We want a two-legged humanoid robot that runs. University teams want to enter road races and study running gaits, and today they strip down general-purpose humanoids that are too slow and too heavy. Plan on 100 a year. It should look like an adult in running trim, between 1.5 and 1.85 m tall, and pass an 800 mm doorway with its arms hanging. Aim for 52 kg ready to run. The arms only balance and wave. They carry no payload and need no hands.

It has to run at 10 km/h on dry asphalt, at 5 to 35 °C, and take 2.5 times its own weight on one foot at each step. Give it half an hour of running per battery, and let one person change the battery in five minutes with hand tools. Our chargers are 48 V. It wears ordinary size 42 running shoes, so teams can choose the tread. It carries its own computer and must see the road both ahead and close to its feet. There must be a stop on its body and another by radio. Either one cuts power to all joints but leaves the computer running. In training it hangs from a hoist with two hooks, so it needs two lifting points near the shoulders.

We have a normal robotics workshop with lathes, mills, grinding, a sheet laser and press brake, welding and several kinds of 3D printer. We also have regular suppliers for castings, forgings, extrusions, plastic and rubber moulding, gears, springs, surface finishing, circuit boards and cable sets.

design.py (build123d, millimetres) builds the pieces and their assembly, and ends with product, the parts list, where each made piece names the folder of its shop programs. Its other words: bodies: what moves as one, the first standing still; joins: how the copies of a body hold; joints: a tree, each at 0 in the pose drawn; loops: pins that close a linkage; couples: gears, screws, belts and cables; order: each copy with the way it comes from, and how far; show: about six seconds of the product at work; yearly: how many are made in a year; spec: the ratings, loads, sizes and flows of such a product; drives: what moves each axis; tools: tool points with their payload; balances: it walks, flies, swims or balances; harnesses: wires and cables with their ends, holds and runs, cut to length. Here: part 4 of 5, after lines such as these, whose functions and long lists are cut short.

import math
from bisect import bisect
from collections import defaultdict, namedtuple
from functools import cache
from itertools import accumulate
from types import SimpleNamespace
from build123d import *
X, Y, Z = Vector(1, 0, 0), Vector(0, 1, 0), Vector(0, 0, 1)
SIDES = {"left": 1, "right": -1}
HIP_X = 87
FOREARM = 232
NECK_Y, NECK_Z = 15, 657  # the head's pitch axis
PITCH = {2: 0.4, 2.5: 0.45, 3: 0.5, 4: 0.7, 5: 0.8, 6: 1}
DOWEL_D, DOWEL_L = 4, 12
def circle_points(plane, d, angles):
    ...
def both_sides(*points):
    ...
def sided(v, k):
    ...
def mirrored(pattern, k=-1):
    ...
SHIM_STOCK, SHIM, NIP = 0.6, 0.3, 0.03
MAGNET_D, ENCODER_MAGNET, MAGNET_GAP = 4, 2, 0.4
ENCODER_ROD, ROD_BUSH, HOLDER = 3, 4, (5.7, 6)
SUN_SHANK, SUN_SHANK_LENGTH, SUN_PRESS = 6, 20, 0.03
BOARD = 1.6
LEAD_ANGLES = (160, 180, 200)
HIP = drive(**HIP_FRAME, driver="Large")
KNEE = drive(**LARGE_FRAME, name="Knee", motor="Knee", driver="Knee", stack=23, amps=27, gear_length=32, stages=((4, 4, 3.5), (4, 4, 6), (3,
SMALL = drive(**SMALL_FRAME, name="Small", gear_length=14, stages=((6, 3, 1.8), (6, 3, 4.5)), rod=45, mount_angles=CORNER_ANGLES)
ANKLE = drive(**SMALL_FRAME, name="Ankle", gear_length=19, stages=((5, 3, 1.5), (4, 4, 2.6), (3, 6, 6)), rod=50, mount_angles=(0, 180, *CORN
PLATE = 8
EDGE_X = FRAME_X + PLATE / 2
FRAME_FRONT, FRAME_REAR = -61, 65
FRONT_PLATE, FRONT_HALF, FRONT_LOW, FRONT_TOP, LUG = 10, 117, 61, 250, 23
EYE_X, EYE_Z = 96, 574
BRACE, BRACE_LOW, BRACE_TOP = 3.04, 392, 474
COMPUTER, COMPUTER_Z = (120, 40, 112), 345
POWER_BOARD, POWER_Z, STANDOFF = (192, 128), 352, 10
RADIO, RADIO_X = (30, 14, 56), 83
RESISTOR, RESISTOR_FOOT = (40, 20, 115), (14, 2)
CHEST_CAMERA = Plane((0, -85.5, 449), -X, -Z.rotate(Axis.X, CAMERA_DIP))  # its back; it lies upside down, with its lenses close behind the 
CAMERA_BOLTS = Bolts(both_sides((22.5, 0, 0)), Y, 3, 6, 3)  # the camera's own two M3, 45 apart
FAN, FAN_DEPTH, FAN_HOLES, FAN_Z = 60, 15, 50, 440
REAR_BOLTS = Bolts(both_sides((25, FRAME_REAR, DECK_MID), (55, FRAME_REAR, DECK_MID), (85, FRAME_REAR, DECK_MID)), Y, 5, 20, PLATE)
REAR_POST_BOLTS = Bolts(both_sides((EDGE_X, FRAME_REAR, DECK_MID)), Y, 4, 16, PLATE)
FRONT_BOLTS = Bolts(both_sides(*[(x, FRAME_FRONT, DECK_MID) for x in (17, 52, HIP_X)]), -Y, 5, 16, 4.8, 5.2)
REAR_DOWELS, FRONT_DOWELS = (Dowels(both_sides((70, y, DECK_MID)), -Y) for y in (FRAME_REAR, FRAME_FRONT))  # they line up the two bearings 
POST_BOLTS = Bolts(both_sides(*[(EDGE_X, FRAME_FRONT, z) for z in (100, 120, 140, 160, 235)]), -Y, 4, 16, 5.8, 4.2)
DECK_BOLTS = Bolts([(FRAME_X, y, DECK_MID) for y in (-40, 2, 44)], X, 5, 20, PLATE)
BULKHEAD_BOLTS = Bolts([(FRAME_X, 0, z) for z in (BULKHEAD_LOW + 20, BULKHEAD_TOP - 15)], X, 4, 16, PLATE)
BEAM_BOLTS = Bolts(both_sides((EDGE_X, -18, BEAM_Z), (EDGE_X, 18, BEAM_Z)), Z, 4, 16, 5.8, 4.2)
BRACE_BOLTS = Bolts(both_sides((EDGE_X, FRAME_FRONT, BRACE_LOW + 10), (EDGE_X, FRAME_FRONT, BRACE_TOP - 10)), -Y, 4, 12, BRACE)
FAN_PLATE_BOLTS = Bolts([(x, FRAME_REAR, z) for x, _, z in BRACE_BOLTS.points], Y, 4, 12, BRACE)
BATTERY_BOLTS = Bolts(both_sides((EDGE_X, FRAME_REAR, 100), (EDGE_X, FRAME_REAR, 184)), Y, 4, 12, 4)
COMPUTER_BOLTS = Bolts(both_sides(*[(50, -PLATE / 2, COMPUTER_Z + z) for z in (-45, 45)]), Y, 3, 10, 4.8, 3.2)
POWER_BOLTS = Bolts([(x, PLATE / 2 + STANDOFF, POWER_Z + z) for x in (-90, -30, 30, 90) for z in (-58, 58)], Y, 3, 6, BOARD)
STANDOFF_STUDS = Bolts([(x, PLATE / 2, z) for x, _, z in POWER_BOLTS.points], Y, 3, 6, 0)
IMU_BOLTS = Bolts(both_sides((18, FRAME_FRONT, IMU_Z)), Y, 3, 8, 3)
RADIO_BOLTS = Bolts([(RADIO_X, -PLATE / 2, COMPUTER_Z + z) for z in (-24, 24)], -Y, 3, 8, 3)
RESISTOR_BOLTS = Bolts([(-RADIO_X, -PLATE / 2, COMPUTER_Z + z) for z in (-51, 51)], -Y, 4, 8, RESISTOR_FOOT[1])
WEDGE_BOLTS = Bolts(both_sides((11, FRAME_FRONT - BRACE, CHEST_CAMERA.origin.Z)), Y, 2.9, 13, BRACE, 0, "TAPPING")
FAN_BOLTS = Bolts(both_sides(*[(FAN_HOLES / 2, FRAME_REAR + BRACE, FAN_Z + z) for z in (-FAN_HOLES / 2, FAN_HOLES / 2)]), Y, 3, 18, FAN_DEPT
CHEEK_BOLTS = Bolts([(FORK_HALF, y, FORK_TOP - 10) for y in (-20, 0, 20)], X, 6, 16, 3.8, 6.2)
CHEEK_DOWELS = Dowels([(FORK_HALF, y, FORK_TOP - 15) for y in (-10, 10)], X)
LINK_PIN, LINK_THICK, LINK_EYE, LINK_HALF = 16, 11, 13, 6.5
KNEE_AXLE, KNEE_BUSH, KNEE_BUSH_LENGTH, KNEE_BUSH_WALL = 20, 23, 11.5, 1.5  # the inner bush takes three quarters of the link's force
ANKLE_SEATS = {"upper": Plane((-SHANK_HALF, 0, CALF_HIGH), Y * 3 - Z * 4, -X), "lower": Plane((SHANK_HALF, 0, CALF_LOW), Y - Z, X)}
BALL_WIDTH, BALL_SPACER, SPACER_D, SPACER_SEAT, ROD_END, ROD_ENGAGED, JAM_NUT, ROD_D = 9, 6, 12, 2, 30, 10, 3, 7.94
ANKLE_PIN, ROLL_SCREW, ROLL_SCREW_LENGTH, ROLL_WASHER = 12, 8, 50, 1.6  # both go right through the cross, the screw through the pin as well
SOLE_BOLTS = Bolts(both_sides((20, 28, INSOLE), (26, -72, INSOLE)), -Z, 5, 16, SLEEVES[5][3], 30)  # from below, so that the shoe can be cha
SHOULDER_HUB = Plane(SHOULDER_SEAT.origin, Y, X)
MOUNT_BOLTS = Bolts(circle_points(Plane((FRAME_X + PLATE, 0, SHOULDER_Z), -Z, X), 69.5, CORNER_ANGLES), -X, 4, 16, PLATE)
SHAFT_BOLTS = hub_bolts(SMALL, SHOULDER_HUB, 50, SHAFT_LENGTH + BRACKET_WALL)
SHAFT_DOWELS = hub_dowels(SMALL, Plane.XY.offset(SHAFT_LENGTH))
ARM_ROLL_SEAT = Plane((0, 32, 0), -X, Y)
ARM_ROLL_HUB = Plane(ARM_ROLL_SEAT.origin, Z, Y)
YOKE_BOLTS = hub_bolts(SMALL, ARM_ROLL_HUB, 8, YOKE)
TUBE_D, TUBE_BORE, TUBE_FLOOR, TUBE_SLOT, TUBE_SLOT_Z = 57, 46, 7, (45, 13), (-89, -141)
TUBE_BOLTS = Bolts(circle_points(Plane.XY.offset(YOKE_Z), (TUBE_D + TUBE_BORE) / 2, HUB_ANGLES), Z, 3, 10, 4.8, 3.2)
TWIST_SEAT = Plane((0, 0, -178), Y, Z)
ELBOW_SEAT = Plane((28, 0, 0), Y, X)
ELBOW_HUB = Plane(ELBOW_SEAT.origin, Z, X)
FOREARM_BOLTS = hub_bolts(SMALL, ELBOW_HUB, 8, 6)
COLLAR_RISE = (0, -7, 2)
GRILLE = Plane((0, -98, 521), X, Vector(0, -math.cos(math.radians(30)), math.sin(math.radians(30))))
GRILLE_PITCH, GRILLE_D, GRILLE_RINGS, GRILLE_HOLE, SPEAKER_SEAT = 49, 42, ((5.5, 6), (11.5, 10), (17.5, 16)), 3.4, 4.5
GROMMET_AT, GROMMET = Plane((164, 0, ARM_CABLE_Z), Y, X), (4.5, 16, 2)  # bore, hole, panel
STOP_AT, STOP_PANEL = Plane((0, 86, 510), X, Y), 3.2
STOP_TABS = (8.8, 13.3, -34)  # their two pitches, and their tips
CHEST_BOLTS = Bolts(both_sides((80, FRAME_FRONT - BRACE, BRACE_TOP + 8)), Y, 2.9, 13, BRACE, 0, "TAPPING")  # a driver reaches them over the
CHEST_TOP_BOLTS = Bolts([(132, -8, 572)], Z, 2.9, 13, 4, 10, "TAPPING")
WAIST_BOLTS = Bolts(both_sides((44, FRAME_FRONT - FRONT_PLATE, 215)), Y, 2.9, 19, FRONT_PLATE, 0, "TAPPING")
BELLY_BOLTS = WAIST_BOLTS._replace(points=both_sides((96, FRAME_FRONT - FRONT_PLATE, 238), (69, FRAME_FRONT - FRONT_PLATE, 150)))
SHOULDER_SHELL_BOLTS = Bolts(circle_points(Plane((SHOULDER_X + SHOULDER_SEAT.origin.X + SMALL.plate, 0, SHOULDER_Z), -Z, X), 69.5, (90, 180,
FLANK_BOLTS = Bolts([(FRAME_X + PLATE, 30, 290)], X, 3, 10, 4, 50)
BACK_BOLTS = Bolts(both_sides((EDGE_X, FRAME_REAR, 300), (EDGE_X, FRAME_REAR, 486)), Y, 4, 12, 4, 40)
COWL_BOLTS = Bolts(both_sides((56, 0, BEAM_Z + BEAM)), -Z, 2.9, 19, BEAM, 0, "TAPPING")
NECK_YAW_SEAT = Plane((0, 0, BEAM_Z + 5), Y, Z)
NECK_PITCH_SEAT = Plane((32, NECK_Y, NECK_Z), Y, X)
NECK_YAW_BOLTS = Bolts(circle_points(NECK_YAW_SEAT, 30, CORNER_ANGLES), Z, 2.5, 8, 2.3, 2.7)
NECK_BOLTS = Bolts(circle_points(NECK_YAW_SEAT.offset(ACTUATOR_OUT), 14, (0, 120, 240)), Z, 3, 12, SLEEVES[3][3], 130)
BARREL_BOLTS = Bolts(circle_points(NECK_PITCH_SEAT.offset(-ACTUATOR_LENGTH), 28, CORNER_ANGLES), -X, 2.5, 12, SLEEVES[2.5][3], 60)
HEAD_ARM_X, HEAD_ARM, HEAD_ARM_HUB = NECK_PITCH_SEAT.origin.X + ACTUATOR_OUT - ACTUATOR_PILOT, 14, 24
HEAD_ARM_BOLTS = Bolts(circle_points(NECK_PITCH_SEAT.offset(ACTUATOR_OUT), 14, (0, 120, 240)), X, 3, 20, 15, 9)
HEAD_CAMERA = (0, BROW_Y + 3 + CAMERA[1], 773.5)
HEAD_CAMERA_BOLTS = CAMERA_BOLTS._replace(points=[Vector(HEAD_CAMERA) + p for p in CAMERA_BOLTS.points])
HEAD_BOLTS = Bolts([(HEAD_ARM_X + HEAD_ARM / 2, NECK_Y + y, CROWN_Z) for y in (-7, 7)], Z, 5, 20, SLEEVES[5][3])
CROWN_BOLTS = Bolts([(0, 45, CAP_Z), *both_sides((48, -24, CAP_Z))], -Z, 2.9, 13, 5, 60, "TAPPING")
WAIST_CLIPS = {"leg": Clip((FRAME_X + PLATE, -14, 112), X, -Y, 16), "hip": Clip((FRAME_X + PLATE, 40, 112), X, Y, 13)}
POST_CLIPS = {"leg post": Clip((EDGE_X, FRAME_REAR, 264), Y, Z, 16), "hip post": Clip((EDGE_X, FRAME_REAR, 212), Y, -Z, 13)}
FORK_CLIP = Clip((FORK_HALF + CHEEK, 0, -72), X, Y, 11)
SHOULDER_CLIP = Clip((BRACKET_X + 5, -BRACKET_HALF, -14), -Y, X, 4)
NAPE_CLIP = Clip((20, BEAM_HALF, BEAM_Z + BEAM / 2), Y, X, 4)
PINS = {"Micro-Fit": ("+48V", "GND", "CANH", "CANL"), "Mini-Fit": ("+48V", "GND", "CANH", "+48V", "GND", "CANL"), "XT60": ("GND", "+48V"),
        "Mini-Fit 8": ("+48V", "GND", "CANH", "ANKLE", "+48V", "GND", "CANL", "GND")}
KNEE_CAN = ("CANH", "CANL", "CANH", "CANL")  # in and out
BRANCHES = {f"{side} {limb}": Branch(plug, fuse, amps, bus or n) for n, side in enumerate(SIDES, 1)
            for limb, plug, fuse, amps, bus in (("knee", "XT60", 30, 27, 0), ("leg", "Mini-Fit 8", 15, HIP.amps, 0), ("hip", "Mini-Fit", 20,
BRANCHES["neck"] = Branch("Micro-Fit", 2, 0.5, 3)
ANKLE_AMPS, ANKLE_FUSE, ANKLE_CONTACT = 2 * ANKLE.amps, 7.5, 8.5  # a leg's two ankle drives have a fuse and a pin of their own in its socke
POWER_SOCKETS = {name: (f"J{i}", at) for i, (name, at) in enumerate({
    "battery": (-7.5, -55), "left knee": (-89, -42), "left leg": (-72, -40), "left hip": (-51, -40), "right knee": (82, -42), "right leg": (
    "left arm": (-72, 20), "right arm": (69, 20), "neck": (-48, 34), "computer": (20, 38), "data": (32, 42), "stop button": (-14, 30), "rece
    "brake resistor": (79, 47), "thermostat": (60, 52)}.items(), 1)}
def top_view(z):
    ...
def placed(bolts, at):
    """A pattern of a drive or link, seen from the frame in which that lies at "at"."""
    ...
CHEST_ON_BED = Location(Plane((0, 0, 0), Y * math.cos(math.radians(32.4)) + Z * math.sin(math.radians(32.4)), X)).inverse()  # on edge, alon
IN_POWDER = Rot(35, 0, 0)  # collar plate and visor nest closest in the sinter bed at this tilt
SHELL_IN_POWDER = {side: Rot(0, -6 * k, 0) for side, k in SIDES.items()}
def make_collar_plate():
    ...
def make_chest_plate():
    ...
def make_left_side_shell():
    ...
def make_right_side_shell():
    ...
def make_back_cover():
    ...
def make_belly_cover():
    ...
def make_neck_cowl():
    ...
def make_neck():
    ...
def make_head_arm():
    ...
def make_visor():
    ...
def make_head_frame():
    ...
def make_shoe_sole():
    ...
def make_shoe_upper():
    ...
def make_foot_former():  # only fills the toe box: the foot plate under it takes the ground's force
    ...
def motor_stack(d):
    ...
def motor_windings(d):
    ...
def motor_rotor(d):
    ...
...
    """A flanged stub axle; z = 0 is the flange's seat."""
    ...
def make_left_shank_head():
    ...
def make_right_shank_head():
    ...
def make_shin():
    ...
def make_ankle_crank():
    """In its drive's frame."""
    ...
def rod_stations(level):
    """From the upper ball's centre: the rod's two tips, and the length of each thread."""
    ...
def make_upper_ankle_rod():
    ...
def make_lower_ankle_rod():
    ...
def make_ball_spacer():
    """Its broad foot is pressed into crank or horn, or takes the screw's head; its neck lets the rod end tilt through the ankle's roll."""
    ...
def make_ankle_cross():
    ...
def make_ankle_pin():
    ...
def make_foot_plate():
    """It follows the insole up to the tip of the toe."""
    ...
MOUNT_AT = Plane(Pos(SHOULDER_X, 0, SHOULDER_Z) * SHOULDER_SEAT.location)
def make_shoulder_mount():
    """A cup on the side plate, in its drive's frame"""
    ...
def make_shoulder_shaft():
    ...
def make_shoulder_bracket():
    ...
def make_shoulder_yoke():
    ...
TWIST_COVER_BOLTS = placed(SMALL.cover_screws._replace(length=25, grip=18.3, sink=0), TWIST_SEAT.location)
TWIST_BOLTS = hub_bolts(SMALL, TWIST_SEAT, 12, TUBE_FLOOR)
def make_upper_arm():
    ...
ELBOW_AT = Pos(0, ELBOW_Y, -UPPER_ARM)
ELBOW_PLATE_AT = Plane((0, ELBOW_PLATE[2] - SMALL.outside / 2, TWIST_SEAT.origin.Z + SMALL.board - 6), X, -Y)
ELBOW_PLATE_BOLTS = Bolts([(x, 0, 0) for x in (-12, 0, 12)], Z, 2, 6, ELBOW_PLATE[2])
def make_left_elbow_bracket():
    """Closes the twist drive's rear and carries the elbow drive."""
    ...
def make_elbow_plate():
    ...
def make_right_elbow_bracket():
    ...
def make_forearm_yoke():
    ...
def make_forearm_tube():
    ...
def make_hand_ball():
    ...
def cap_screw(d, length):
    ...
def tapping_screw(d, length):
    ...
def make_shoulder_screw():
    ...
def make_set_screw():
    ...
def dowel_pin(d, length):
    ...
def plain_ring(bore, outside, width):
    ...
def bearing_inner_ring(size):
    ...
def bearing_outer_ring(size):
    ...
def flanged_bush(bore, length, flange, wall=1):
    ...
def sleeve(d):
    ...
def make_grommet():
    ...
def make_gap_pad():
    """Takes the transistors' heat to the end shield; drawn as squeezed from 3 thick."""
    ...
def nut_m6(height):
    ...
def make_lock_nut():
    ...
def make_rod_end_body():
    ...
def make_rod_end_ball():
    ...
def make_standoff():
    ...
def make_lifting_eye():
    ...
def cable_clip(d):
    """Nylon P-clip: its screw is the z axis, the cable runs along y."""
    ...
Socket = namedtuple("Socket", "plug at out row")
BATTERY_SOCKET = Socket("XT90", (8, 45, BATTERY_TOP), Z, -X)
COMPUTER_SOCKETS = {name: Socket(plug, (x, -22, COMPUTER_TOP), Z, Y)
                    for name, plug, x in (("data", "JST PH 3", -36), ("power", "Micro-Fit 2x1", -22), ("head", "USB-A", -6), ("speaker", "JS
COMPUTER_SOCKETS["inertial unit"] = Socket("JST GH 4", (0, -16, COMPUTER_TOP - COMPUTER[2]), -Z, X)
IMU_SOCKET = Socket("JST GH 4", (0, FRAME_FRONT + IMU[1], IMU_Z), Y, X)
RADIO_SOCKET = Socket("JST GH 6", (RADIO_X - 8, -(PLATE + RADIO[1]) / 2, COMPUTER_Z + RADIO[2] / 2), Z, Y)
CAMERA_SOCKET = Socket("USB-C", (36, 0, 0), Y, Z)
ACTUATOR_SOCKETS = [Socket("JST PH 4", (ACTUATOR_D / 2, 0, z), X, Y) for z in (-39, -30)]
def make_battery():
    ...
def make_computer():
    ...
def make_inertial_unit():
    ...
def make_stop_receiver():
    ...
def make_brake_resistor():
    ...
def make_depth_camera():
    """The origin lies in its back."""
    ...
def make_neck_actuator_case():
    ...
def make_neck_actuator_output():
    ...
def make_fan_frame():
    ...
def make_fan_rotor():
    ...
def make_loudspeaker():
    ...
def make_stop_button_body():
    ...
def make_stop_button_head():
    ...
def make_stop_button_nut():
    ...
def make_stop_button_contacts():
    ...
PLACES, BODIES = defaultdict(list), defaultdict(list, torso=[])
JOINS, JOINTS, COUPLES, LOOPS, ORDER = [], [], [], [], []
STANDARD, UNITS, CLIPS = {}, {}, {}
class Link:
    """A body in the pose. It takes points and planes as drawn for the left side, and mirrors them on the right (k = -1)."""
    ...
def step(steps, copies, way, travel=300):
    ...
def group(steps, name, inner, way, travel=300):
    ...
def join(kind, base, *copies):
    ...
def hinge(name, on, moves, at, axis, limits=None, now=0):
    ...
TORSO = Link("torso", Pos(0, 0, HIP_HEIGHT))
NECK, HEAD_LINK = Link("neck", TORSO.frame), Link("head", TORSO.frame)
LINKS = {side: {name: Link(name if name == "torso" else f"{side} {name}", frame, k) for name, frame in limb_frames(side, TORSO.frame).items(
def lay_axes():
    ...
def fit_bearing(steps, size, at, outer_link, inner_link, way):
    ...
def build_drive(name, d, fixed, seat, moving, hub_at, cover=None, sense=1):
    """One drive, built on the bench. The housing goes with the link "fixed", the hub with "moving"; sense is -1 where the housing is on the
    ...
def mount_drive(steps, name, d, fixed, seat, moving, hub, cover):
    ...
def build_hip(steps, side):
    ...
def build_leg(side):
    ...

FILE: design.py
def hang_leg(steps, side, bridge):
    fork, thigh, foot = (LINKS[side][name] for name in ("fork", "thigh", "foot"))
    leg, bearing = build_leg(side)
    for k in (1, -1):
        fork.dowel(steps, mirrored(CHEEK_DOWELS, k), bridge)
    steps += [{"group": f"{side} leg", "steps": leg}, {"put": [f"@{side} leg"], "path": [fork.way(-X) * (DOWEL_L / 2 + 0.5), fork.way(-Z) * 30, -Y * 600]}]
    fork.screw(steps, mirrored(CHEEK_BOLTS))
    join("glue", fork.fit(steps, "Outer cheek", Plane.XY, X), bearing.outer)
    fork.screw(steps, CHEEK_BOLTS)
    fork.clip(steps, f"{side} fork", FORK_CLIP)
    shoe = []
    foot.sleeve(shoe, SOLE_BOLTS, foot.fit(shoe, "Shoe sole"))
    group(steps, f"{side} sole set", shoe, foot.way(-Z), 60)
    foot.screw(steps, SOLE_BOLTS)
    steps.append({"put": [foot.put("Shoe upper")], "in_place": "tied"})


def build_flank(side):
    torso, steps = LINKS[side]["torso"], []
    torso.fit(steps, "Side plate", TORSO.frame * Pos((torso.k - 1) * EDGE_X, 0, 0))
    torso.fit(steps, "Shoulder mount", MOUNT_AT, X)
    torso.screw(steps, MOUNT_BOLTS)
    mount_drive(steps, f"{side} shoulder pitch", SMALL, torso, MOUNT_AT, LINKS[side]["shoulder"], SHOULDER_HUB, "Small cover")
    for name, clip in (WAIST_CLIPS | POST_CLIPS).items():
        torso.clip(steps, f"{side} {name}", clip)
    return steps


def build_arm(steps, side):
    shoulder, arm, block, forearm = (LINKS[side][name] for name in ("shoulder", "upper arm", "elbow block", "forearm"))
    Link(shoulder.name, shoulder.at(SHOULDER_HUB)).dowel(steps, SHAFT_DOWELS, shoulder.fit(steps, "Shoulder shaft", SHOULDER_HUB.offset(SMALL.plate + 1), X))
    shoulder.fit(steps, "Shoulder bracket", shoulder.frame * Rot(0, 90 - 90 * shoulder.k, 0), X)
    shoulder.screw(steps, SHAFT_BOLTS)
    shoulder.clip(steps, f"{side} shoulder", SHOULDER_CLIP)
    mount_drive(steps, f"{side} shoulder roll", SMALL, shoulder, ARM_ROLL_SEAT, arm, ARM_ROLL_HUB, "Small cover")
    lower, hand, twist = [], [], f"{side} arm twist"
    block.fit(lower, f"{side.title()} elbow bracket")
    block.fit(lower, "Elbow plate", ELBOW_PLATE_AT, -Y, 20)
    block.screw(lower, placed(ELBOW_PLATE_BOLTS, ELBOW_PLATE_AT.location))
    group(lower, f"{twist} drive", build_drive(twist, SMALL, block, TWIST_SEAT, arm, arm.at(TWIST_SEAT), sense=-1), block.way(Z))
    block.screw(lower, TWIST_COVER_BOLTS)
    mount_drive(lower, f"{side} elbow", SMALL, block, Plane(ELBOW_AT * ELBOW_SEAT.location), forearm, ELBOW_HUB, "Small cover")
    yoke = forearm.fit(hand, "Forearm yoke", Plane.XY)
    tube = forearm.fit(hand, "Forearm tube", way=-Z)
    join("glue", tube, yoke, forearm.fit(hand, "Hand ball", top_view(-FOREARM), -Z))
    group(lower, f"{side} forearm set", hand, forearm.way(X))
    forearm.screw(lower, FOREARM_BOLTS)
    arm.fit(lower, "Upper arm")
    arm.screw(lower, TWIST_BOLTS._replace(sink=120))
    arm.fit(lower, "Shoulder yoke")
    arm.screw(lower, TUBE_BOLTS)
    group(steps, f"{side} arm", lower, arm.way(Y), 500)
    arm.screw(steps, YOKE_BOLTS)


def fit_actuator(steps, name, seat, fixed, moving, way):
    halves = [fixed.put("Neck actuator case", seat), moving.put("Neck actuator output", seat)]
    step(steps, halves, way, 120)
    UNITS[name] = SimpleNamespace(case=Link(fixed.name, fixed.at(seat)), motor=halves)


def build_electronics():
    steps = []
    TORSO.fit(steps, "Bulkhead")
    TORSO.fit(steps, "Computer", way=-Y)
    TORSO.fit(steps, "Stop receiver", way=-Y)
    TORSO.fit(steps, "Brake resistor", way=-Y)
    TORSO.screw(steps, COMPUTER_BOLTS, RADIO_BOLTS, RESISTOR_BOLTS)
    step(steps, [TORSO.put("Standoff", Plane(p, X, Y)) for p in STANDOFF_STUDS.points], Y, 30)
    TORSO.fit(steps, "Power board", Plane((0, PLATE / 2 + STANDOFF, POWER_Z), -X, Y), Y)
    TORSO.screw(steps, POWER_BOLTS)
    return steps


def build_chest(steps):
    """It goes on, and comes off, with arms, side shells and electronics in place."""
    chest = []
    plate = TORSO.fit(chest, "Chest plate", TORSO.frame * CHEST_ON_BED.inverse())
    collar = TORSO.fit(chest, "Collar plate", TORSO.frame * IN_POWDER.inverse(), Vector(COLLAR_RISE))
    join("glue", collar, plate, TORSO.fit(chest, "Loudspeaker", GRILLE.offset(-SPEAKER_SEAT), -GRILLE.z_dir))
    group(steps, "chest set", chest, -Y)
    TORSO.screw(steps, WAIST_BOLTS, CHEST_BOLTS, CHEST_TOP_BOLTS, mirrored(CHEST_TOP_BOLTS))


def build_front(steps):
    front = []
    TORSO.fit(front, "Camera wedge")
    TORSO.fit(front, "Depth camera", CHEST_CAMERA, -Y)
    TORSO.screw(front, placed(CAMERA_BOLTS._replace(sink=30), CHEST_CAMERA.location))
    TORSO.fit(front, "Chest brace", way=Y)
    TORSO.screw(front, WEDGE_BOLTS)
    group(steps, "chest camera set", front, -Y)
    TORSO.screw(steps, BRACE_BOLTS)
    TORSO.fit(steps, "Belly cover", way=-Y)
    TORSO.screw(steps, BELLY_BOLTS)


def build_back(steps):
    fan, cover, fan_at = [], [], Plane((0, FRAME_REAR + BRACE + FAN_DEPTH, FAN_Z), X, -Y)
    blades, button = Link("fan", TORSO.frame), Link("stop button", TORSO.frame)
    TORSO.fit(fan, "Fan plate")
    step(fan, [TORSO.put("Fan frame", fan_at), blades.put("Fan rotor", fan_at)], Y, 40)
    TORSO.screw(fan, FAN_BOLTS)
    hinge("fan", TORSO, blades, TORSO.point(fan_at.origin), Y)
    group(steps, "fan set", fan, Y)
    TORSO.screw(steps, FAN_PLATE_BOLTS)
    TORSO.fit(cover, "Back cover")
    step(cover, [TORSO.put("Stop button body", STOP_AT), button.put("Stop button head", STOP_AT)], Y, 60)
    TORSO.fit(cover, "Stop button nut", STOP_AT.offset(2 - STOP_PANEL), -Y)
    TORSO.fit(cover, "Stop button contacts", STOP_AT, -Y)
    JOINTS.append({"name": "stop button", "type": "slide", "on": "torso", "moves": "stop button", "at": TORSO.point(STOP_AT.origin), "axis": -Y, "range": [0, 4],
                   "holds_by": ["Stop button body-1", "Stop button head-1"]})
    group(steps, "back set", cover, Y)
    TORSO.screw(steps, BACK_BOLTS)


def build_head(steps):
    neck, head = [], []
    barrel = NECK.fit(neck, "Neck")
    for bolts in (NECK_BOLTS, BARREL_BOLTS):
        NECK.sleeve(neck, bolts, barrel)
    group(steps, "neck set", neck, Z)
    NECK.screw(steps, NECK_BOLTS)
    fit_actuator(steps, "neck pitch", NECK_PITCH_SEAT, NECK, HEAD_LINK, X)
    NECK.screw(steps, BARREL_BOLTS)
    HEAD_LINK.sleeve(head, HEAD_BOLTS, HEAD_LINK.fit(head, "Head frame"))
    HEAD_LINK.fit(head, "Head arm", way=Y)
    HEAD_LINK.fit(head, "Depth camera", Plane(HEAD_CAMERA), -Y)
    HEAD_LINK.screw(head, HEAD_BOLTS, HEAD_CAMERA_BOLTS)
    HEAD_LINK.fit(head, "Visor", TORSO.frame * IN_POWDER.inverse(), -Y)
    HEAD_LINK.screw(head, CROWN_BOLTS)
    group(steps, "head set", head, X)
    HEAD_LINK.screw(steps, HEAD_ARM_BOLTS)


def build_robot(steps):
    lay_axes()
    TORSO.fit(steps, "Pelvis rear plate")
    hips = {side: build_hip(steps, side) for side in SIDES}
    pinned, lugs = [], []
    deck = TORSO.fit(pinned, "Pelvis deck")
    for pins in (REAR_DOWELS._replace(way=Y), FRONT_DOWELS):
        TORSO.dowel(pinned, pins, deck)
    group(steps, "deck set", pinned, -Y)
    TORSO.screw(steps, REAR_BOLTS)
    front = TORSO.fit(lugs, "Pelvis front plate")
    for side, k in SIDES.items():  # both bearings are pressed into the plate on the bench; it then slides onto the roll pins and the dowels
        lug = TORSO.at(Plane((k * HIP_X, FRAME_FRONT - FRONT_PLATE, 0), X, Y))
        bearing = fit_bearing(lugs, "6902", lug, TORSO, LINKS[side]["cradle"], -Y)
        join("press", front, bearing.outer)
        join("glue", hips[side][0], bearing.inner)
    group(steps, "front plate set", lugs, -Y)
    TORSO.screw(steps, FRONT_BOLTS)
    TORSO.fit(steps, "Inertial unit", way=Y)
    TORSO.screw(steps, IMU_BOLTS)
    for side, k in SIDES.items():
        group(steps, f"{side} flank", build_flank(side), X * k)
        TORSO.screw(steps, mirrored(DECK_BOLTS, k))
    TORSO.screw(steps, POST_BOLTS, REAR_POST_BOLTS)
    beam = []
    TORSO.fit(beam, "Top beam")
    fit_actuator(beam, "neck yaw", NECK_YAW_SEAT, TORSO, NECK, -Z)
    TORSO.screw(beam, NECK_YAW_BOLTS)
    step(beam, [TORSO.put("Lifting eye", Plane(p, X, Z)) for p in both_sides((EYE_X, 0, EYE_Z))], Z, 40)
    for side in SIDES:
        LINKS[side]["torso"].clip(beam, f"{side} nape", NAPE_CLIP)
    TORSO.fit(beam, "Neck cowl")
    TORSO.screw(beam, COWL_BOLTS)
    group(steps, "beam set", beam, Z)
    TORSO.screw(steps, BEAM_BOLTS)
    build_front(steps)
    group(steps, "electronics", build_electronics(), Y)
    TORSO.screw(steps, BULKHEAD_BOLTS, mirrored(BULKHEAD_BOLTS))
    TORSO.fit(steps, "Battery", way=Y)
    TORSO.screw(steps, BATTERY_BOLTS)
    for side in SIDES:
        hang_leg(steps, side, hips[side][1])
    for side, k in SIDES.items():
        shell = []
        TORSO.fit(shell, f"{side.title()} side shell", TORSO.frame * SHELL_IN_POWDER[side].inverse())
        CLIPS[f"{side} grommet"] = {"by": LINKS[side]["torso"].fit(shell, "Grommet", GROMMET_AT, X, 20), "at": TORSO.point(sided(GROMMET_AT.offset(GROMMET[2] / 2).origin, k)), "along": X}
        group(steps, f"{side} shell set", shell, X * k)
        TORSO.screw(steps, mirrored(SHOULDER_SHELL_BOLTS, k), mirrored(FLANK_BOLTS, k))
        build_arm(steps, side)
    build_chest(steps)
    build_head(steps)
    build_back(steps)


build_robot(ORDER)


# ---- Wiring
# Rails: the battery gives 48 V, 45 A, through a 60 A fuse and two contactors in series on the power board; a relay and a PTC across the second precharge the bus.
#   The stop button, the radio stop and the brake resistor's thermostat each open both contactors and that relay.
#   Behind them each branch has a blade fuse: knees 30 A, hips 20 A, legs (hip pitch) 15 A, ankles 7.5 A, arms 5 A, neck 2 A, brake resistor 15 A.
#   Above 57 V a chopper burns braking energy in that resistor.
#   Ahead of the contactors a converter with a damped input gives 12 V, 4 A, for the computer and, through a 1 A fuse (AUX), for fan, stop receiver and the three coils.
#   The computer feeds both cameras and the inertial unit (5 V) and the loudspeaker.
# Each motor's three leads go to its own driver board, which also carries both encoders; there are no brakes, so the board shorts the leads when its supply goes. Supply and CAN FD run from board to board:
#   hip: roll, yaw.  leg: knee (CAN only), hip pitch, upper ankle, lower ankle.  arm: shoulder pitch, shoulder roll, twist, elbow.  neck: yaw, pitch.
HARNESSES = []
HIP_CONDUIT, LEG_CONDUIT = "conduit 10", "conduit 12"
BEFORE_SHELLS = "Outer cheek-2"  # both legs hang, and the torso's sides are still open
LABEL = {"keyed": "printed sleeve with the socket's name"}


def at_drive(name, ref, out=X):
    return {"board": UNITS[name].board, "ref": ref, "out": UNITS[name].case.way(out)}


def at_power(name):
    return {"board": "Power board-1", "ref": POWER_SOCKETS[name][0]}


def at_unit(copy, socket, link=TORSO, **more):
    return {"on": copy, "by": socket.plug, "at": link.point(socket.at), "out": link.way(socket.out), "row": link.way(socket.row), **more}


def through(link, *points):
    return [link.point(p) for p in points]


def wires(size, amps, *nets, colours=("red", "black", "yellow", "green", "white", "blue")):
    return {"wires": [[net, f"a.{pin}", f"b.{pin}", f"AWG{size} silicone {colour}", amps] for pin, (net, colour) in enumerate(zip(nets, colours), 1)]}


def branch_net(branch):
    return branch.upper().replace(" ", "_")


def supply(plug, size, amps, branch=None, a="a", b="b", ankle=None):
    """Where the plug has several pins for a pole, as many wires share the current. ankle: the branch on a leg's further pin."""
    poles = {"+48V": (f"{branch_net(branch)}>+48V" if branch else "+48V", "red", amps), "GND": ("GND", "black", amps)}
    if ankle:
        poles |= {"ANKLE": (f"{branch_net(ankle)}>ANKLE", "orange", ANKLE_AMPS), "GND": ("GND", "black", amps + ANKLE_AMPS)}
    return [[name, f"{a}.{pin}", f"{b}.{pin}", f"AWG{size} silicone {colour}", round(total / PINS[plug].count(net), 1)]
            for pin, net in enumerate(PINS[plug], 1) if net in poles for name, colour, total in [poles[net]]]


def can_pair(a, a_pins, b, b_pins, branch=None):
    cores = [[f"{net}{BRANCHES[branch].bus}>{net}" if branch else net, str(a_pins.index(net) + 1), str(b_pins.index(net) + 1), colour, 0.05] for net, colour in (("CANH", "yellow"), ("CANL", "green"))]
    return {"kind": "2x0.14 twisted silicone flex", "d": 2.2, "from": a, "to": b, "cores": cores}


def bus(size, amps, plug="Micro-Fit", branch=None):
    return {"wires": supply(plug, size, amps, branch), "cables": [can_pair("a", PINS[plug], "b", PINS[plug], branch)]}


def feed(branch, size):
    return bus(size, BRANCHES[branch].amps, BRANCHES[branch].plug, branch)


def spans(via, cover=None):
    """via: ends, free lengths, points and holds in turn. The cover may differ from span to span."""
    stops = [i for i, stop in enumerate(via) if isinstance(stop, str)]
    covers = cover if isinstance(cover, list) else [cover] * len(stops)
    return [{"via": via[i:j + 1]} | ({"cover": kind} if kind else {}) for i, j, kind in zip(stops, stops[1:], covers)]


def loom(name, ends, cores, runs, after="@fan set"):
    holds = {stop: CLIPS[stop] for run in runs for stop in run["via"] if isinstance(stop, str) and stop not in ends}
    HARNESSES.append({"name": name, "after": after, "ends": {key: end | LABEL for key, end in ends.items()}, "holds": holds, "runs": runs, **cores})


def harness(name, a, b, cores, way, cover=None, **when):
    loom(name, {"a": a, "b": b}, cores, spans(["a", *way, "b"], cover), **when)


def wire_motor(name, unit):
    """The winding's three leads pass the end shield and the driver board, and are soldered on its open side."""
    d, ends = unit.sizes, {}
    length = d.stack_end - d.winding - d.board + BOARD - 1
    for n, (phase, at) in enumerate(zip("UVW", circle_points(top_view(d.stack_end - d.winding), d.lead_circle, LEAD_ANGLES[::-1])), 1):
        ends[phase] = {"on": unit.motor[0], "by": "lead", "at": unit.case.point(at), "out": unit.case.way(-Z)}
        ends[f"pad {phase}"] = at_drive(name, f"W{n}", Z - X / 4)
    HARNESSES.append({"name": f"{name} phases", "after": unit.board, "ends": ends, "runs": [[phase, length, f"pad {phase}"] for phase in "UVW"],
                      "wires": [[f"PHASE_{phase}", f"{phase}.1", f"pad {phase}.1", f"AWG{d.awg} PTFE {colour}", d.amps] for phase, colour in zip("UVW", ("red", "yellow", "blue"))]})


def at_socket(side, name, socket):
    """The drives are alike on both sides, so two like sockets change places on the right."""
    return at_drive(f"{side} {name}", f"J{socket if SIDES[side] > 0 else 3 - socket}")

def wire_leg(side):
    torso, cradle, fork, thigh, shank = (LINKS[side][name] for name in ("torso", "cradle", "fork", "thigh", "shank"))
    knee, leg, split, large, heavy = f"{side} knee", f"{side} leg", f"{side} breakout", PINS["Mini-Fit 8"], {"amps": ANKLE_CONTACT}
    harness(f"{side} hip feed", at_power(f"{side} hip"), at_socket(side, "hip roll", 2), feed(f"{side} hip", 16),
            [140, *through(torso, (52, 60, 290), (68, 68, 238)), f"{side} hip post", 155, *through(torso, (146, 58, 200), (130, 30, 150)), f"{side} hip",
             205, *through(torso, (126, 38, 76), (144, 78, 64), (162, 118, 64), (156, 143, 58))], ["braid", HIP_CONDUIT, HIP_CONDUIT], after=BEFORE_SHELLS)
    harness(f"{side} hip yaw lead", at_socket(side, "hip roll", 1), at_socket(side, "hip yaw", 2), bus(18, HIP.amps, "Mini-Fit"),
            [270, *through(torso, (136, 136, 60), (110, 116, 60), (60, 104, 54), (22, 70, 36)), f"{side} cradle", 85, *through(cradle, (-64, -30, 28), (-52, -50, 38))], "braid", after=BEFORE_SHELLS)
    CLIPS[split] = {"at": thigh.point(122, 70, -152), "along": thigh.way(-1, 4, 0)}
    ends = {"knee": at_power(knee), "leg": at_power(leg), "knee supply": at_drive(f"{knee} crank", "J1"), "knee bus": at_drive(f"{knee} crank", "J2"), "pitch": at_drive(f"{side} hip pitch", "J1")}
    cores = {"wires": supply("XT60", 12, KNEE.amps, knee, "knee", "knee supply") + supply("Mini-Fit 8", 18, BRANCHES[leg].amps, leg, "leg", "pitch", f"{side} ankle"),
             "cables": [can_pair("leg", large, "knee bus", KNEE_CAN, leg), can_pair("knee bus", (None, None, *KNEE_CAN[2:]), "pitch", large)]}
    loom(f"{side} leg feed", ends, cores, [
        *spans(["knee", 105, *through(torso, (82, 58, 300), (84, 70, 260)), f"{leg} post"], "braid"),
        *spans(["leg", 115, *through(torso, (66, 60, 298), (74, 72, 258)), f"{leg} post"], "braid"),
        *spans([f"{leg} post", 195, *through(torso, (150, 40, 228), (138, 4, 160)), leg, 242, *through(torso, (130, 8, 64), (156, 26, 10), (157, 6, -36)), f"{side} fork",
                233, *through(fork, (92, -8, -118)), *through(thigh, (134, 2, -46)), knee], [LEG_CONDUIT, "braid", "braid"]),
        *spans([knee, 85, *through(thigh, (129, 38, -136)), split], "braid"),
        *[run for end in ("knee supply", "knee bus") for run in spans([split, 100, *through(thigh, (110, 104, -142)), end], "braid")],
        *spans([split, 205, *through(thigh, (96, 112, -130), (62, 84, -72)), "pitch"], "braid")])
    harness(f"{side} ankle feed", at_drive(f"{side} hip pitch", "J2") | heavy, at_socket(side, "upper ankle crank", 1) | heavy,
            bus(18, ANKLE_AMPS) | {"wires": supply("Micro-Fit", 18, ANKLE_AMPS, "ankle")},
            [230, *through(thigh, (42, 66, -78), (52, 78, -130), (52, 48, -180)), f"{side} thigh",
             135, *through(thigh, (52, 8, -266)), *through(shank, (50, -22, -16)), f"{side} calf", 160, *through(shank, (42, -33, -90), (52, -20, -126), (52, 10, -146))], "braid")
    harness(f"{side} ankle link", at_socket(side, "upper ankle crank", 2) | heavy, at_socket(side, "lower ankle crank", 1) | heavy, bus(18, ANKLE.amps),
            [185, *through(shank, (34, 42, -160), (10, 52, -204), (-28, 50, -202))], "braid")


def wire_arm(side):
    torso, shoulder, arm, block = (LINKS[side][name] for name in ("torso", "shoulder", "upper arm", "elbow block"))
    late = {"after": f"@{side} arm"}
    for hold in ("grommet", "shoulder"):
        CLIPS[f"{side} {hold}"] |= late
    harness(f"{side} arm feed", at_power(f"{side} arm"), at_socket(side, "shoulder pitch", 1), feed(f"{side} arm", 20),
            [145, *through(torso, (84, 46, 374), (110, 30, 385), (122, 10, 415))], "braid", after=BEFORE_SHELLS)
    harness(f"{side} shoulder loop", at_socket(side, "shoulder pitch", 2), at_socket(side, "shoulder roll", 1) | late, bus(20, SMALL.amps),
            [85, *through(torso, (126, -4, 420)), f"{side} grommet", 255, *through(torso, (200, -10, 404), (216, -26, 440)), f"{side} shoulder", 25], "braid", after=BEFORE_SHELLS)
    CLIPS[f"{side} arm tie"] = {"tie": f"Upper arm-{list(SIDES).index(side) + 1}", "at": arm.point(*circle_points(top_view(TUBE_SLOT_Z[1]), TUBE_D + 5.2, [120])), "along": arm.way(Z)}
    harness(f"{side} upper arm lead", at_socket(side, "shoulder roll", 2), at_socket(side, "arm twist", 2), bus(20, SMALL.amps),
            [275, *through(shoulder, (-54, -36, -22), (-40, -18, -40)), *through(arm, (-10, -2, -46), (0, 14, -76), (-2, 33, -100)), f"{side} arm tie",
             150, *through(arm, (-14, 38, -175), (-4, 58, -205), (4, 56, -234))], "braid")
    harness(f"{side} elbow lead", at_socket(side, "arm twist", 1), at_socket(side, "elbow", 1), bus(20, SMALL.amps), [110, *through(block, (-14, 54, -250), (-30, 40, -272))], "braid")


def wire_torso():
    computer = {name: at_unit("Computer-1", socket) for name, socket in COMPUTER_SOCKETS.items()}
    yaw, pitch = ([at_unit(UNITS[name].motor[0], socket, UNITS[name].case) for socket in ACTUATOR_SOCKETS] for name in ("neck yaw", "neck pitch"))
    chest, head = (at_unit(f"Depth camera-{i}", CAMERA_SOCKET, Link("camera", at)) for i, at in enumerate(PLACES["Depth camera"], 1))
    usb = {"cables": [{"kind": "USB cable, high-flex", "d": 4, "from": "a", "to": "b", "amps": 0.5}]}
    link = {"cables": [{"kind": "3x0.14 screened cable, data pair twisted", "d": 3.2, "from": "a", "to": "b",
                        "cores": [[net, pin, pin, colour, 0.1] for net, pin, colour in (("DM", "1", "white"), ("DP", "2", "green"), ("GND", "3", "black"))]}]}
    speaker = at_unit("Loudspeaker-1", Socket("solder", (0, -12, -3.5), -Z, X), Link("speaker", PLACES["Loudspeaker"][0]), pitch=5)
    stop = Link("button", TORSO.at(STOP_AT))
    button = at_unit("Stop button contacts-1", Socket("solder", Z * STOP_TABS[2], -Z, Y), stop,
                     pins={str(pin): stop.point(tab.position + Z * STOP_TABS[2]) for pin, tab in enumerate(GridLocations(*STOP_TABS[:2], 2, 2), 1)})
    fan = at_unit("Fan frame-1", Socket("lead", (-18, FRAME_REAR + 12, FAN_Z - FAN / 2), -Z, X))
    resistor, thermostat = (at_unit("Brake resistor-1", Socket("lead", (x - RADIO_X, -18, COMPUTER_Z + RESISTOR[2] / 2 - RESISTOR_FOOT[0]), Z, X), pitch=pitch) for x, pitch in ((0, 7), (14, 3)))
    harness("battery lead", at_power("battery") | {"by": "XT90"}, at_unit("Battery-1", BATTERY_SOCKET), wires(10, 45, "GND", "PACK", colours=("black", "red")), [90])
    harness("brake resistor lead", at_power("brake resistor"), resistor, wires(14, 8, "DUMP", "BRAKE", colours=("white", "white")), [165, *through(TORSO, (-82, 54, 422), (-82, 10, 450))])
    harness("thermostat lead", at_power("thermostat"), thermostat, wires(24, 0.4, "AUX", "COOL", colours=("blue", "blue")), [140, *through(TORSO, (-63, 40, 420), (-67, 6, 446))], "twisted")
    harness("computer supply", at_power("computer"), computer["power"], wires(20, 2.7, "+12V", "GND"), [135, *through(TORSO, (-20, 44, 415), (-22, 4, 444))], "twisted")
    harness("computer link", at_power("data"), computer["data"], link, [150, *through(TORSO, (-35, 44, 420), (-36, 8, 448))])
    harness("inertial unit lead", computer["inertial unit"], at_unit("Inertial unit-1", IMU_SOCKET), wires(26, 0.1, "+5V", "GND", "IMU_TX", "IMU_RX"), [80, *through(TORSO, (0, -16, 244))], "twisted", after=BEFORE_SHELLS)
    harness("stop receiver lead", at_power("receiver"), at_unit("Stop receiver-1", RADIO_SOCKET), wires(26, 0.2, "AUX", "GND", "STOP1", "RUN1", "STOP2", "RUN2"),
            [165, *through(TORSO, (40, 38, 415), (66, 0, 440))], "twisted")
    harness("stop button lead", at_power("stop button"), button, wires(24, 0.2, "COOL", "STOP1", "COOL", "STOP2"), [175, *through(TORSO, (14, 48, 410), (24, 30, 460), (10, 34, 498))], "twisted")
    harness("fan lead", at_power("fan"), fan, wires(26, 0.2, "AUX", "GND"), [80, *through(TORSO, (-34, 58, 390))])
    harness("speaker lead", computer["speaker"], speaker, wires(26, 0.4, "SPEAKER+", "SPEAKER-"), [150, *through(TORSO, (6, -36, 470))], "twisted")
    harness("chest camera cable", computer["chest"], chest, usb, [180, *through(TORSO, (-58, -14, 470), (-62, 2, 495), (-42, -12, 492))])
    CLIPS["head tie"] = {"tie": "Head arm-1", "at": TORSO.point(HEAD_ARM_X + HEAD_ARM / 2, NECK_Y + 15.2, 705), "along": Z}
    harness("head camera cable", computer["head"], head | {"after": "Depth camera-2"}, usb,
            [155, *through(TORSO, (-12, 10, 480), (-12, 29, 525)), "right nape", 238, *through(TORSO, (-8, 50, 592), (10, 74, 625), (40, 50, 665)), "head tie", 130, *through(TORSO, (36, 40, 757), (36, 22, 780))])
    harness("neck feed", at_power("neck"), yaw[0], feed("neck", 26), [185, *through(TORSO, (46, 50, 410), (30, 46, 490), (12, 38, 520))], "braid")
    harness("neck link", yaw[1], pitch[0], bus(26, 0.3), [45, *through(TORSO, (6, 36, 538)), "left nape", 135, *through(TORSO, (8, 52, 590), (-10, 66, 630))], "braid")


for drive_name, drive_unit in UNITS.items():
    if "neck" not in drive_name:
        wire_motor(drive_name, drive_unit)
for body_side in SIDES:
    wire_leg(body_side)
    wire_arm(body_side)
wire_torso()


def copies(name, piece):
    return [at * piece for at in PLACES[name]]


if __name__ == "__main__":
    assembly = Compound(children=[
        *copies("Pelvis rear plate", make_pelvis_rear_plate()),  # Pelvis rear plate
        *copies("Hip housing", make_hip_housing()),  # Hip housing
        *copies("Bearing 6801 outer ring", bearing_outer_ring("6801")),  # Bearing 6801 outer ring
        *copies("Bearing 6801 inner ring", bearing_inner_ring("6801")),  # Bearing 6801 inner ring
        *copies("Hip stator", motor_stack(HIP)),  # Hip stator
        *copies("Hip windings", motor_windings(HIP)),  # Hip windings
        *copies("Hip rotor shaft", make_hip_rotor_shaft()),  # Hip rotor shaft
        *copies("Hip rotor", motor_rotor(HIP)),  # Hip rotor
        *copies("Hip ring gear", ring_gear(HIP)),  # Hip ring gear
        *copies("Hip planet carrier", planet_carrier(HIP)),  # Hip planet carrier
        *copies("Hip sun gear", sun_gear(HIP)),  # Hip sun gear
        *copies("Large nose", make_large_nose()),  # Large nose
        *copies("Large shim ring", plain_ring(HIP.shim, HIP.roller_outside - 0.2, SHIM)),  # Large shim ring
        *copies("Large roller bearing outer ring", roller_outer_ring(HIP)),  # Large roller bearing outer ring
        *copies("Large roller bearing inner ring", roller_inner_ring(HIP)),  # Large roller bearing inner ring
        *copies("Large hub", make_large_hub()),  # Large hub
        *copies("Large hub seal", hub_seal(HIP)),  # Large hub seal
        *copies("Large end shield", make_large_end_shield()),  # Large end shield
        *copies("Rotor encoder magnet", make_rotor_encoder_magnet()),  # Rotor encoder magnet
        *copies("Output encoder magnet", plain_ring(0, MAGNET_D, ENCODER_MAGNET)),  # Output encoder magnet
        *copies("Magnet holder", make_magnet_holder()),  # Magnet holder
        *copies("Rod bush", plain_ring(ENCODER_ROD + 0.03, SUN_SHANK, ROD_BUSH)),  # Rod bush
        *copies("Encoder rod 45", dowel_pin(ENCODER_ROD, SMALL.rod)),  # Encoder rod 45
        *copies("Encoder rod 50", dowel_pin(ENCODER_ROD, HIP.rod)),  # Encoder rod 50
        *copies("Encoder rod 72", dowel_pin(ENCODER_ROD, KNEE.rod)),  # Encoder rod 72
        *copies("Dowel 4x12", dowel_pin(DOWEL_D, DOWEL_L)),  # Dowel 4x12
        *copies("Dowel 3x8", dowel_pin(*SMALL.dowel)),  # Dowel 3x8
        *copies("Gap pad", make_gap_pad()),  # Gap pad
        *copies("Large driver board", make_large_driver_board()),  # Large driver board
        *copies("Hip cover", make_hip_cover()),  # Hip cover
        *copies("Hip cradle", make_hip_cradle()),  # Hip cradle
        *copies("Roll pin", make_roll_pin()),  # Roll pin
        *copies("Fork bridge", make_fork_bridge()),  # Fork bridge
        *copies("Pelvis deck", make_pelvis_deck()),  # Pelvis deck
        *copies("Pelvis front plate", make_pelvis_front_plate()),  # Pelvis front plate
        *copies("Inertial unit", make_inertial_unit()),  # Inertial unit
        *copies("Bearing 6902 outer ring", bearing_outer_ring("6902")),  # Bearing 6902 outer ring
        *copies("Bearing 6902 inner ring", bearing_inner_ring("6902")),  # Bearing 6902 inner ring
        *copies("Side plate", make_side_plate()),  # Side plate
        *copies("Shoulder mount", make_shoulder_mount()),  # Shoulder mount
        *copies("Small housing", make_small_housing()),  # Small housing
        *copies("Bearing 688 outer ring", bearing_outer_ring("688")),  # Bearing 688 outer ring
        *copies("Bearing 688 inner ring", bearing_inner_ring("688")),  # Bearing 688 inner ring
        *copies("Small stator", motor_stack(SMALL)),  # Small stator
        *copies("Small windings", motor_windings(SMALL)),  # Small windings
        *copies("Small rotor shaft", make_small_rotor_shaft()),  # Small rotor shaft
        *copies("Small rotor", motor_rotor(SMALL)),  # Small rotor
        *copies("Small ring gear", ring_gear(SMALL)),  # Small ring gear
        *copies("Small planet carrier", planet_carrier(SMALL)),  # Small planet carrier
        *copies("Small sun gear", sun_gear(SMALL)),  # Small sun gear
        *copies("Small nose", make_small_nose()),  # Small nose
        *copies("Small shim ring", plain_ring(SMALL.shim, SMALL.roller_outside - 0.2, SHIM)),  # Small shim ring
        *copies("Small roller bearing outer ring", roller_outer_ring(SMALL)),  # Small roller bearing outer ring
        *copies("Small roller bearing inner ring", roller_inner_ring(SMALL)),  # Small roller bearing inner ring
        *copies("Small hub", make_small_hub()),  # Small hub
        *copies("Small hub seal", hub_seal(SMALL)),  # Small hub seal
        *copies("Small end shield", make_small_end_shield()),  # Small end shield
        *copies("Small driver board", make_small_driver_board()),  # Small driver board
        *copies("Small cover", make_small_cover()),  # Small cover
        *copies("Cable clip 11", cable_clip(11)),  # Cable clip 11
        *copies("Cable clip 13", cable_clip(13)),  # Cable clip 13
        *copies("Cable clip 16", cable_clip(16)),  # Cable clip 16
        *copies("Top beam", make_top_beam()),  # Top beam
        *copies("Neck actuator case", make_neck_actuator_case()),  # Neck actuator case
        *copies("Neck actuator output", make_neck_actuator_output()),  # Neck actuator output
        *copies("Lifting eye", make_lifting_eye()),  # Lifting eye
        *copies("Cable clip 4", cable_clip(4)),  # Cable clip 4
        *copies("Neck cowl", make_neck_cowl()),  # Neck cowl
        *copies("Chest plate", make_chest_plate()),  # Chest plate
        *copies("Collar plate", make_collar_plate()),  # Collar plate
        *copies("Loudspeaker", make_loudspeaker()),  # Loudspeaker
        *copies("Camera wedge", make_camera_wedge()),  # Camera wedge
        *copies("Depth camera", make_depth_camera()),  # Depth camera
        *copies("Chest brace", make_chest_brace()),  # Chest brace
        *copies("Belly cover", make_belly_cover()),  # Belly cover
        *copies("Bulkhead", make_bulkhead()),  # Bulkhead
        *copies("Computer", make_computer()),  # Computer
        *copies("Stop receiver", make_stop_receiver()),  # Stop receiver
        *copies("Brake resistor", make_brake_resistor()),  # Brake resistor
        *copies("Standoff", make_standoff()),  # Standoff
        *copies("Power board", make_power_board()),  # Power board
        *copies("Battery", make_battery()),  # Battery
        *copies("Left outer thigh", make_left_outer_thigh()),  # Left outer thigh
        *copies("Pitch driver board", make_pitch_driver_board()),  # Pitch driver board
        *copies("Knee housing", make_knee_housing()),  # Knee housing
        *copies("Knee stator", motor_stack(KNEE)),  # Knee stator
        *copies("Knee windings", motor_windings(KNEE)),  # Knee windings
        *copies("Knee rotor shaft", make_knee_rotor_shaft()),  # Knee rotor shaft
        *copies("Knee rotor", motor_rotor(KNEE)),  # Knee rotor
        *copies("Knee ring gear", ring_gear(KNEE)),  # Knee ring gear
        *copies("Knee planet carrier", planet_carrier(KNEE)),  # Knee planet carrier
        *copies("Knee sun gear", sun_gear(KNEE)),  # Knee sun gear
        *copies("Knee driver board", make_knee_driver_board()),  # Knee driver board
        *copies("Knee cover", make_knee_cover()),  # Knee cover
        *copies("Knee crank", make_knee_crank()),  # Knee crank
        *copies("Left shank head", make_left_shank_head()),  # Left shank head
        *copies("Knee bush", flanged_bush(KNEE_AXLE, KNEE_BUSH_LENGTH, 30, KNEE_BUSH_WALL)),  # Knee bush
        *copies("Ankle housing", make_ankle_housing()),  # Ankle housing
        *copies("Ankle ring gear", ring_gear(ANKLE)),  # Ankle ring gear
        *copies("Ankle planet carrier", planet_carrier(ANKLE)),  # Ankle planet carrier
        *copies("Ankle sun gear", sun_gear(ANKLE)),  # Ankle sun gear
        *copies("Ankle crank", make_ankle_crank()),  # Ankle crank
        *copies("Shin", make_shin()),  # Shin
        *copies("Foot plate", make_foot_plate()),  # Foot plate
        *copies("Ankle bush", flanged_bush(ROLL_SCREW, 7.5, 15)),  # Ankle bush
        *copies("Shin bush", flanged_bush(ANKLE_PIN, 9, 20)),  # Shin bush
        *copies("Foot former", make_foot_former()),  # Foot former
        *copies("Ankle cross", make_ankle_cross()),  # Ankle cross
        *copies("Ankle pin", make_ankle_pin()),  # Ankle pin
        *copies("Shoulder screw", make_shoulder_screw()),  # Shoulder screw
        *copies("Washer M6", plain_ring(6.4, 12, ROLL_WASHER)),  # Washer M6
        *copies("Lock nut M6", make_lock_nut()),  # Lock nut M6
        *copies("Set screw M4x5", make_set_screw()),  # Set screw M4x5
        *copies("Upper ankle rod", make_upper_ankle_rod()),  # Upper ankle rod
        *copies("Jam nut M6", nut_m6(JAM_NUT)),  # Jam nut M6
        *copies("Rod end body", make_rod_end_body()),  # Rod end body
        *copies("Rod end ball", make_rod_end_ball()),  # Rod end ball
        *copies("Ball spacer", make_ball_spacer()),  # Ball spacer
        *copies("Lower ankle rod", make_lower_ankle_rod()),  # Lower ankle rod
        *copies("Cable clip 6", cable_clip(6)),  # Cable clip 6
        *copies("Knee link", make_knee_link()),  # Knee link
        *copies("Link bush", flanged_bush(LINK_PIN, 12, 24)),  # Link bush
        *copies("Crank pin", make_crank_pin()),  # Crank pin
        *copies("Left inner thigh", make_left_inner_thigh()),  # Left inner thigh
        *copies("Knee cap", make_knee_cap()),  # Knee cap
        *copies("Inner cheek", make_inner_cheek()),  # Inner cheek
        *copies("Outer cheek", make_outer_cheek()),  # Outer cheek
        *copies("Bearing 6804 outer ring", bearing_outer_ring("6804")),  # Bearing 6804 outer ring
        *copies("Bearing 6804 inner ring", bearing_inner_ring("6804")),  # Bearing 6804 inner ring
        *copies("Shoe sole", make_shoe_sole()),  # Shoe sole
        *copies("Shoe upper", make_shoe_upper()),  # Shoe upper
        *copies("Left side shell", make_left_side_shell()),  # Left side shell
        *copies("Grommet", make_grommet()),  # Grommet
        *copies("Shoulder shaft", make_shoulder_shaft()),  # Shoulder shaft
        *copies("Shoulder bracket", make_shoulder_bracket()),  # Shoulder bracket
        *copies("Left elbow bracket", make_left_elbow_bracket()),  # Left elbow bracket
        *copies("Elbow plate", make_elbow_plate()),  # Elbow plate
        *copies("Forearm yoke", make_forearm_yoke()),  # Forearm yoke
        *copies("Forearm tube", make_forearm_tube()),  # Forearm tube
        *copies("Hand ball", make_hand_ball()),  # Hand ball
        *copies("Upper arm", make_upper_arm()),  # Upper arm
        *copies("Shoulder yoke", make_shoulder_yoke()),  # Shoulder yoke
        *copies("Right outer thigh", make_right_outer_thigh()),  # Right outer thigh
        *copies("Right shank head", make_right_shank_head()),  # Right shank head
        *copies("Right inner thigh", make_right_inner_thigh()),  # Right inner thigh
        *copies("Right side shell", make_right_side_shell()),  # Right side shell
        *copies("Right elbow bracket", make_right_elbow_bracket()),  # Right elbow bracket
        *copies("Neck", make_neck()),  # Neck
        *copies("Sleeve M2.5", sleeve(2.5)),  # Sleeve M2.5
        *copies("Sleeve M3", sleeve(3)),  # Sleeve M3
        *copies("Sleeve M4", sleeve(4)),  # Sleeve M4
        *copies("Sleeve M5", sleeve(5)),  # Sleeve M5
        *copies("Head frame", make_head_frame()),  # Head frame
        *copies("Head arm", make_head_arm()),  # Head arm
        *copies("Visor", make_visor()),  # Visor
        *copies("Fan plate", make_fan_plate()),  # Fan plate
        *copies("Fan frame", make_fan_frame()),  # Fan frame
        *copies("Fan rotor", make_fan_rotor()),  # Fan rotor
        *copies("Back cover", make_back_cover()),  # Back cover
        *copies("Stop button body", make_stop_button_body()),  # Stop button body
        *copies("Stop button head", make_stop_button_head()),  # Stop button head
        *copies("Stop button nut", make_stop_button_nut()),  # Stop button nut
        *copies("Stop button contacts", make_stop_button_contacts()),  # Stop button contacts
        *copies("Screw 2.9x13", tapping_screw(2.9, 13)),  # Screw 2.9x13
        *copies("Screw 2.9x19", tapping_screw(2.9, 19)),  # Screw 2.9x19
        *copies("Screw M2.5x12", cap_screw(2.5, 12)),  # Screw M2.5x12
        *copies("Screw M2.5x20", cap_screw(2.5, 20)),  # Screw M2.5x20
        *copies("Screw M2.5x25", cap_screw(2.5, 25)),  # Screw M2.5x25
        *copies("Screw M2.5x5", cap_screw(2.5, 5)),  # Screw M2.5x5
        *copies("Screw M2.5x8", cap_screw(2.5, 8)),  # Screw M2.5x8
        *copies("Screw M2x12", cap_screw(2, 12)),  # Screw M2x12
        *copies("Screw M2x6", cap_screw(2, 6)),  # Screw M2x6
        *copies("Screw M3x10", cap_screw(3, 10)),  # Screw M3x10
        *copies("Screw M3x12", cap_screw(3, 12)),  # Screw M3x12
        *copies("Screw M3x16", cap_screw(3, 16)),  # Screw M3x16
        *copies("Screw M3x18", cap_screw(3, 18)),  # Screw M3x18
        *copies("Screw M3x20", cap_screw(3, 20)),  # Screw M3x20
        *copies("Screw M3x50", cap_screw(3, 50)),  # Screw M3x50
        *copies("Screw M3x6", cap_screw(3, 6)),  # Screw M3x6
        *copies("Screw M3x8", cap_screw(3, 8)),  # Screw M3x8
        *copies("Screw M4x12", cap_screw(4, 12)),  # Screw M4x12
        *copies("Screw M4x16", cap_screw(4, 16)),  # Screw M4x16
        *copies("Screw M4x25", cap_screw(4, 25)),  # Screw M4x25
        *copies("Screw M4x30", cap_screw(4, 30)),  # Screw M4x30
        *copies("Screw M4x8", cap_screw(4, 8)),  # Screw M4x8
        *copies("Screw M5x16", cap_screw(5, 16)),  # Screw M5x16
        *copies("Screw M5x20", cap_screw(5, 20)),  # Screw M5x20
        *copies("Screw M5x40", cap_screw(5, 40)),  # Screw M5x40
        *copies("Screw M6x12", cap_screw(6, 12)),  # Screw M6x12
        *copies("Screw M6x16", cap_screw(6, 16)),  # Screw M6x16
        *copies("Screw M6x18", cap_screw(6, 18)),  # Screw M6x18
        *copies("Screw M6x30", cap_screw(6, 30)),  # Screw M6x30
    ])


def made(name, material, finish, **more):
    return {name: {"folder": name.lower().replace(" ", "_"), "material": material, "finish": finish, **more}}


def bought(name, unit, material, finish, grams, **more):
    return {name: {"bought": unit, "material": material, "finish": finish, "grams": grams, **more}}


def thread(male, d, start, end, pitch=None):
    return {"male": male, "d": d, "pitch": pitch or PITCH[d], "from": start, "to": end}


def tapped_for(*patterns):
    return [thread(False, b.d, p, Vector(p) - b.way * (b.length - b.grip + 2 * PITCH[b.d])) for b in patterns for p in b.points]


def motor_unit(d, torque, speed, grams):
    unit = f"frameless torque motor {d.stator} x {d.stack}, bore {d.rotor_bore}, {torque} N m, 48 V, wound for {speed} rpm"
    parts = [("stator", "laminated silicon steel", "steel"), ("windings", "copper, potted", "copper"), ("rotor", "steel ring with neodymium magnets", "nickel")]
    return [bought(f"{d.motor} {part}", unit, material, finish, g) for (part, material, finish), g in zip(parts, grams)]


def gear_unit(d, rated, peak, grams):
    unit = f"{len(d.stages)}-stage planetary reducer set {d.gear} x {d.gear_length}, hollow, {d.ratio} to 1, {rated} N m, {peak} N m at peak"
    parts = {"ring gear": {}, "planet carrier": {"threads": tapped_for(d.carrier_screws)}, "sun gear": {}}
    return [bought(f"{d.name} {part}", unit, "hardened steel", "ground steel", g, **more) for (part, more), g in zip(parts.items(), grams)]


HARD_ALLOY, ALLOY, SHEET_ALLOY = "aluminium 7075-T6", "aluminium 6061-T6", "aluminium 5052-H32"
STEEL = "alloy steel 42CrMo4"  # as sold: quenched and tempered to about 30 HRC
BLACK = "#1b1c1f anodised"
MADE_OF = {
    (HARD_ALLOY, BLACK): ["Hip housing", "Small housing", "Ankle housing", "Large nose", "Small nose", "Large hub", "Small hub", "Hip cradle", "Fork bridge", "Inner cheek", "Outer cheek",
                          "Left inner thigh", "Right inner thigh", "Left outer thigh", "Right outer thigh", "Knee crank", "Left shank head", "Right shank head", "Shin", "Ankle crank",
                          "Foot plate", "Shoulder shaft", "Shoulder bracket", "Shoulder yoke", "Left elbow bracket", "Right elbow bracket", "Forearm yoke"],
    (ALLOY, BLACK): ["Large end shield", "Small end shield", "Hip cover", "Knee cover", "Small cover", "Pelvis front plate", "Pelvis rear plate", "Pelvis deck", "Side plate",
                     "Bulkhead", "Top beam", "Shoulder mount", "Upper arm", "Forearm tube", "Head arm"],
    (HARD_ALLOY, "aluminium"): ["Knee housing", "Hip rotor shaft", "Knee rotor shaft", "Small rotor shaft"],
    (ALLOY, "aluminium"): ["Magnet holder"],
    (SHEET_ALLOY, BLACK): ["Elbow plate"],
    (SHEET_ALLOY, "aluminium"): ["Chest brace", "Fan plate"],
    (STEEL, "blackened steel"): ["Roll pin", "Knee link", "Crank pin", "Knee cap", "Ankle cross", "Ankle pin", "Ball spacer"],
    ("PETG", "#c4c6cb paint"): ["Chest plate", "Head frame"],
    ("PA12", "#c4c6cb paint"): ["Collar plate"],
    ("PETG", "black paint"): ["Back cover", "Neck"],
    ("PA12", "black paint"): ["Left side shell", "Right side shell", "Neck cowl", "Belly cover", "Visor"],
    ("PETG", "grey plastic"): ["Foot former"],
    ("PA12", "grey plastic"): ["Camera wedge"],
    ("rubber EPDM", "black rubber"): ["Hand ball"],
    ("FR4", "black"): ["Large driver board", "Pitch driver board", "Knee driver board", "Small driver board", "Power board"],
}
ROD_END_UNIT = "female rod end M6, right-hand, bore 6, 6.8 kN"
STOP_UNIT = "emergency stop button 16 mm, 30 mm head, twist release, 2 NC"
FAN_UNIT = "axial fan 60 x 60 x 15, 12 V, 28 m3/h"
ACTUATOR_UNIT = "servo actuator 36 x 54 with planetary gearbox, CAN FD, 48 V, 6 N m"
SHOE_UNIT = "running shoe, size 42"
LARGE_ROLLER = "crossed roller bearing 50 x 80 x 13, split outer ring, 20.9 kN"
SMALL_ROLLER = "crossed roller bearing 25 x 41 x 8, split outer ring, 3.83 kN"
PIECES = [
    *[made(name, *kind) for kind, names in MADE_OF.items() for name in names],
    *[made(f"{level.title()} ankle rod", STEEL, "blackened steel", threads=[thread(True, 6, Z * start, Z * (start + long)), thread(True, 6, Z * end, Z * (end - long))])
      for level in ANKLE_SEATS for start, end, long in [rod_stations(level)]],
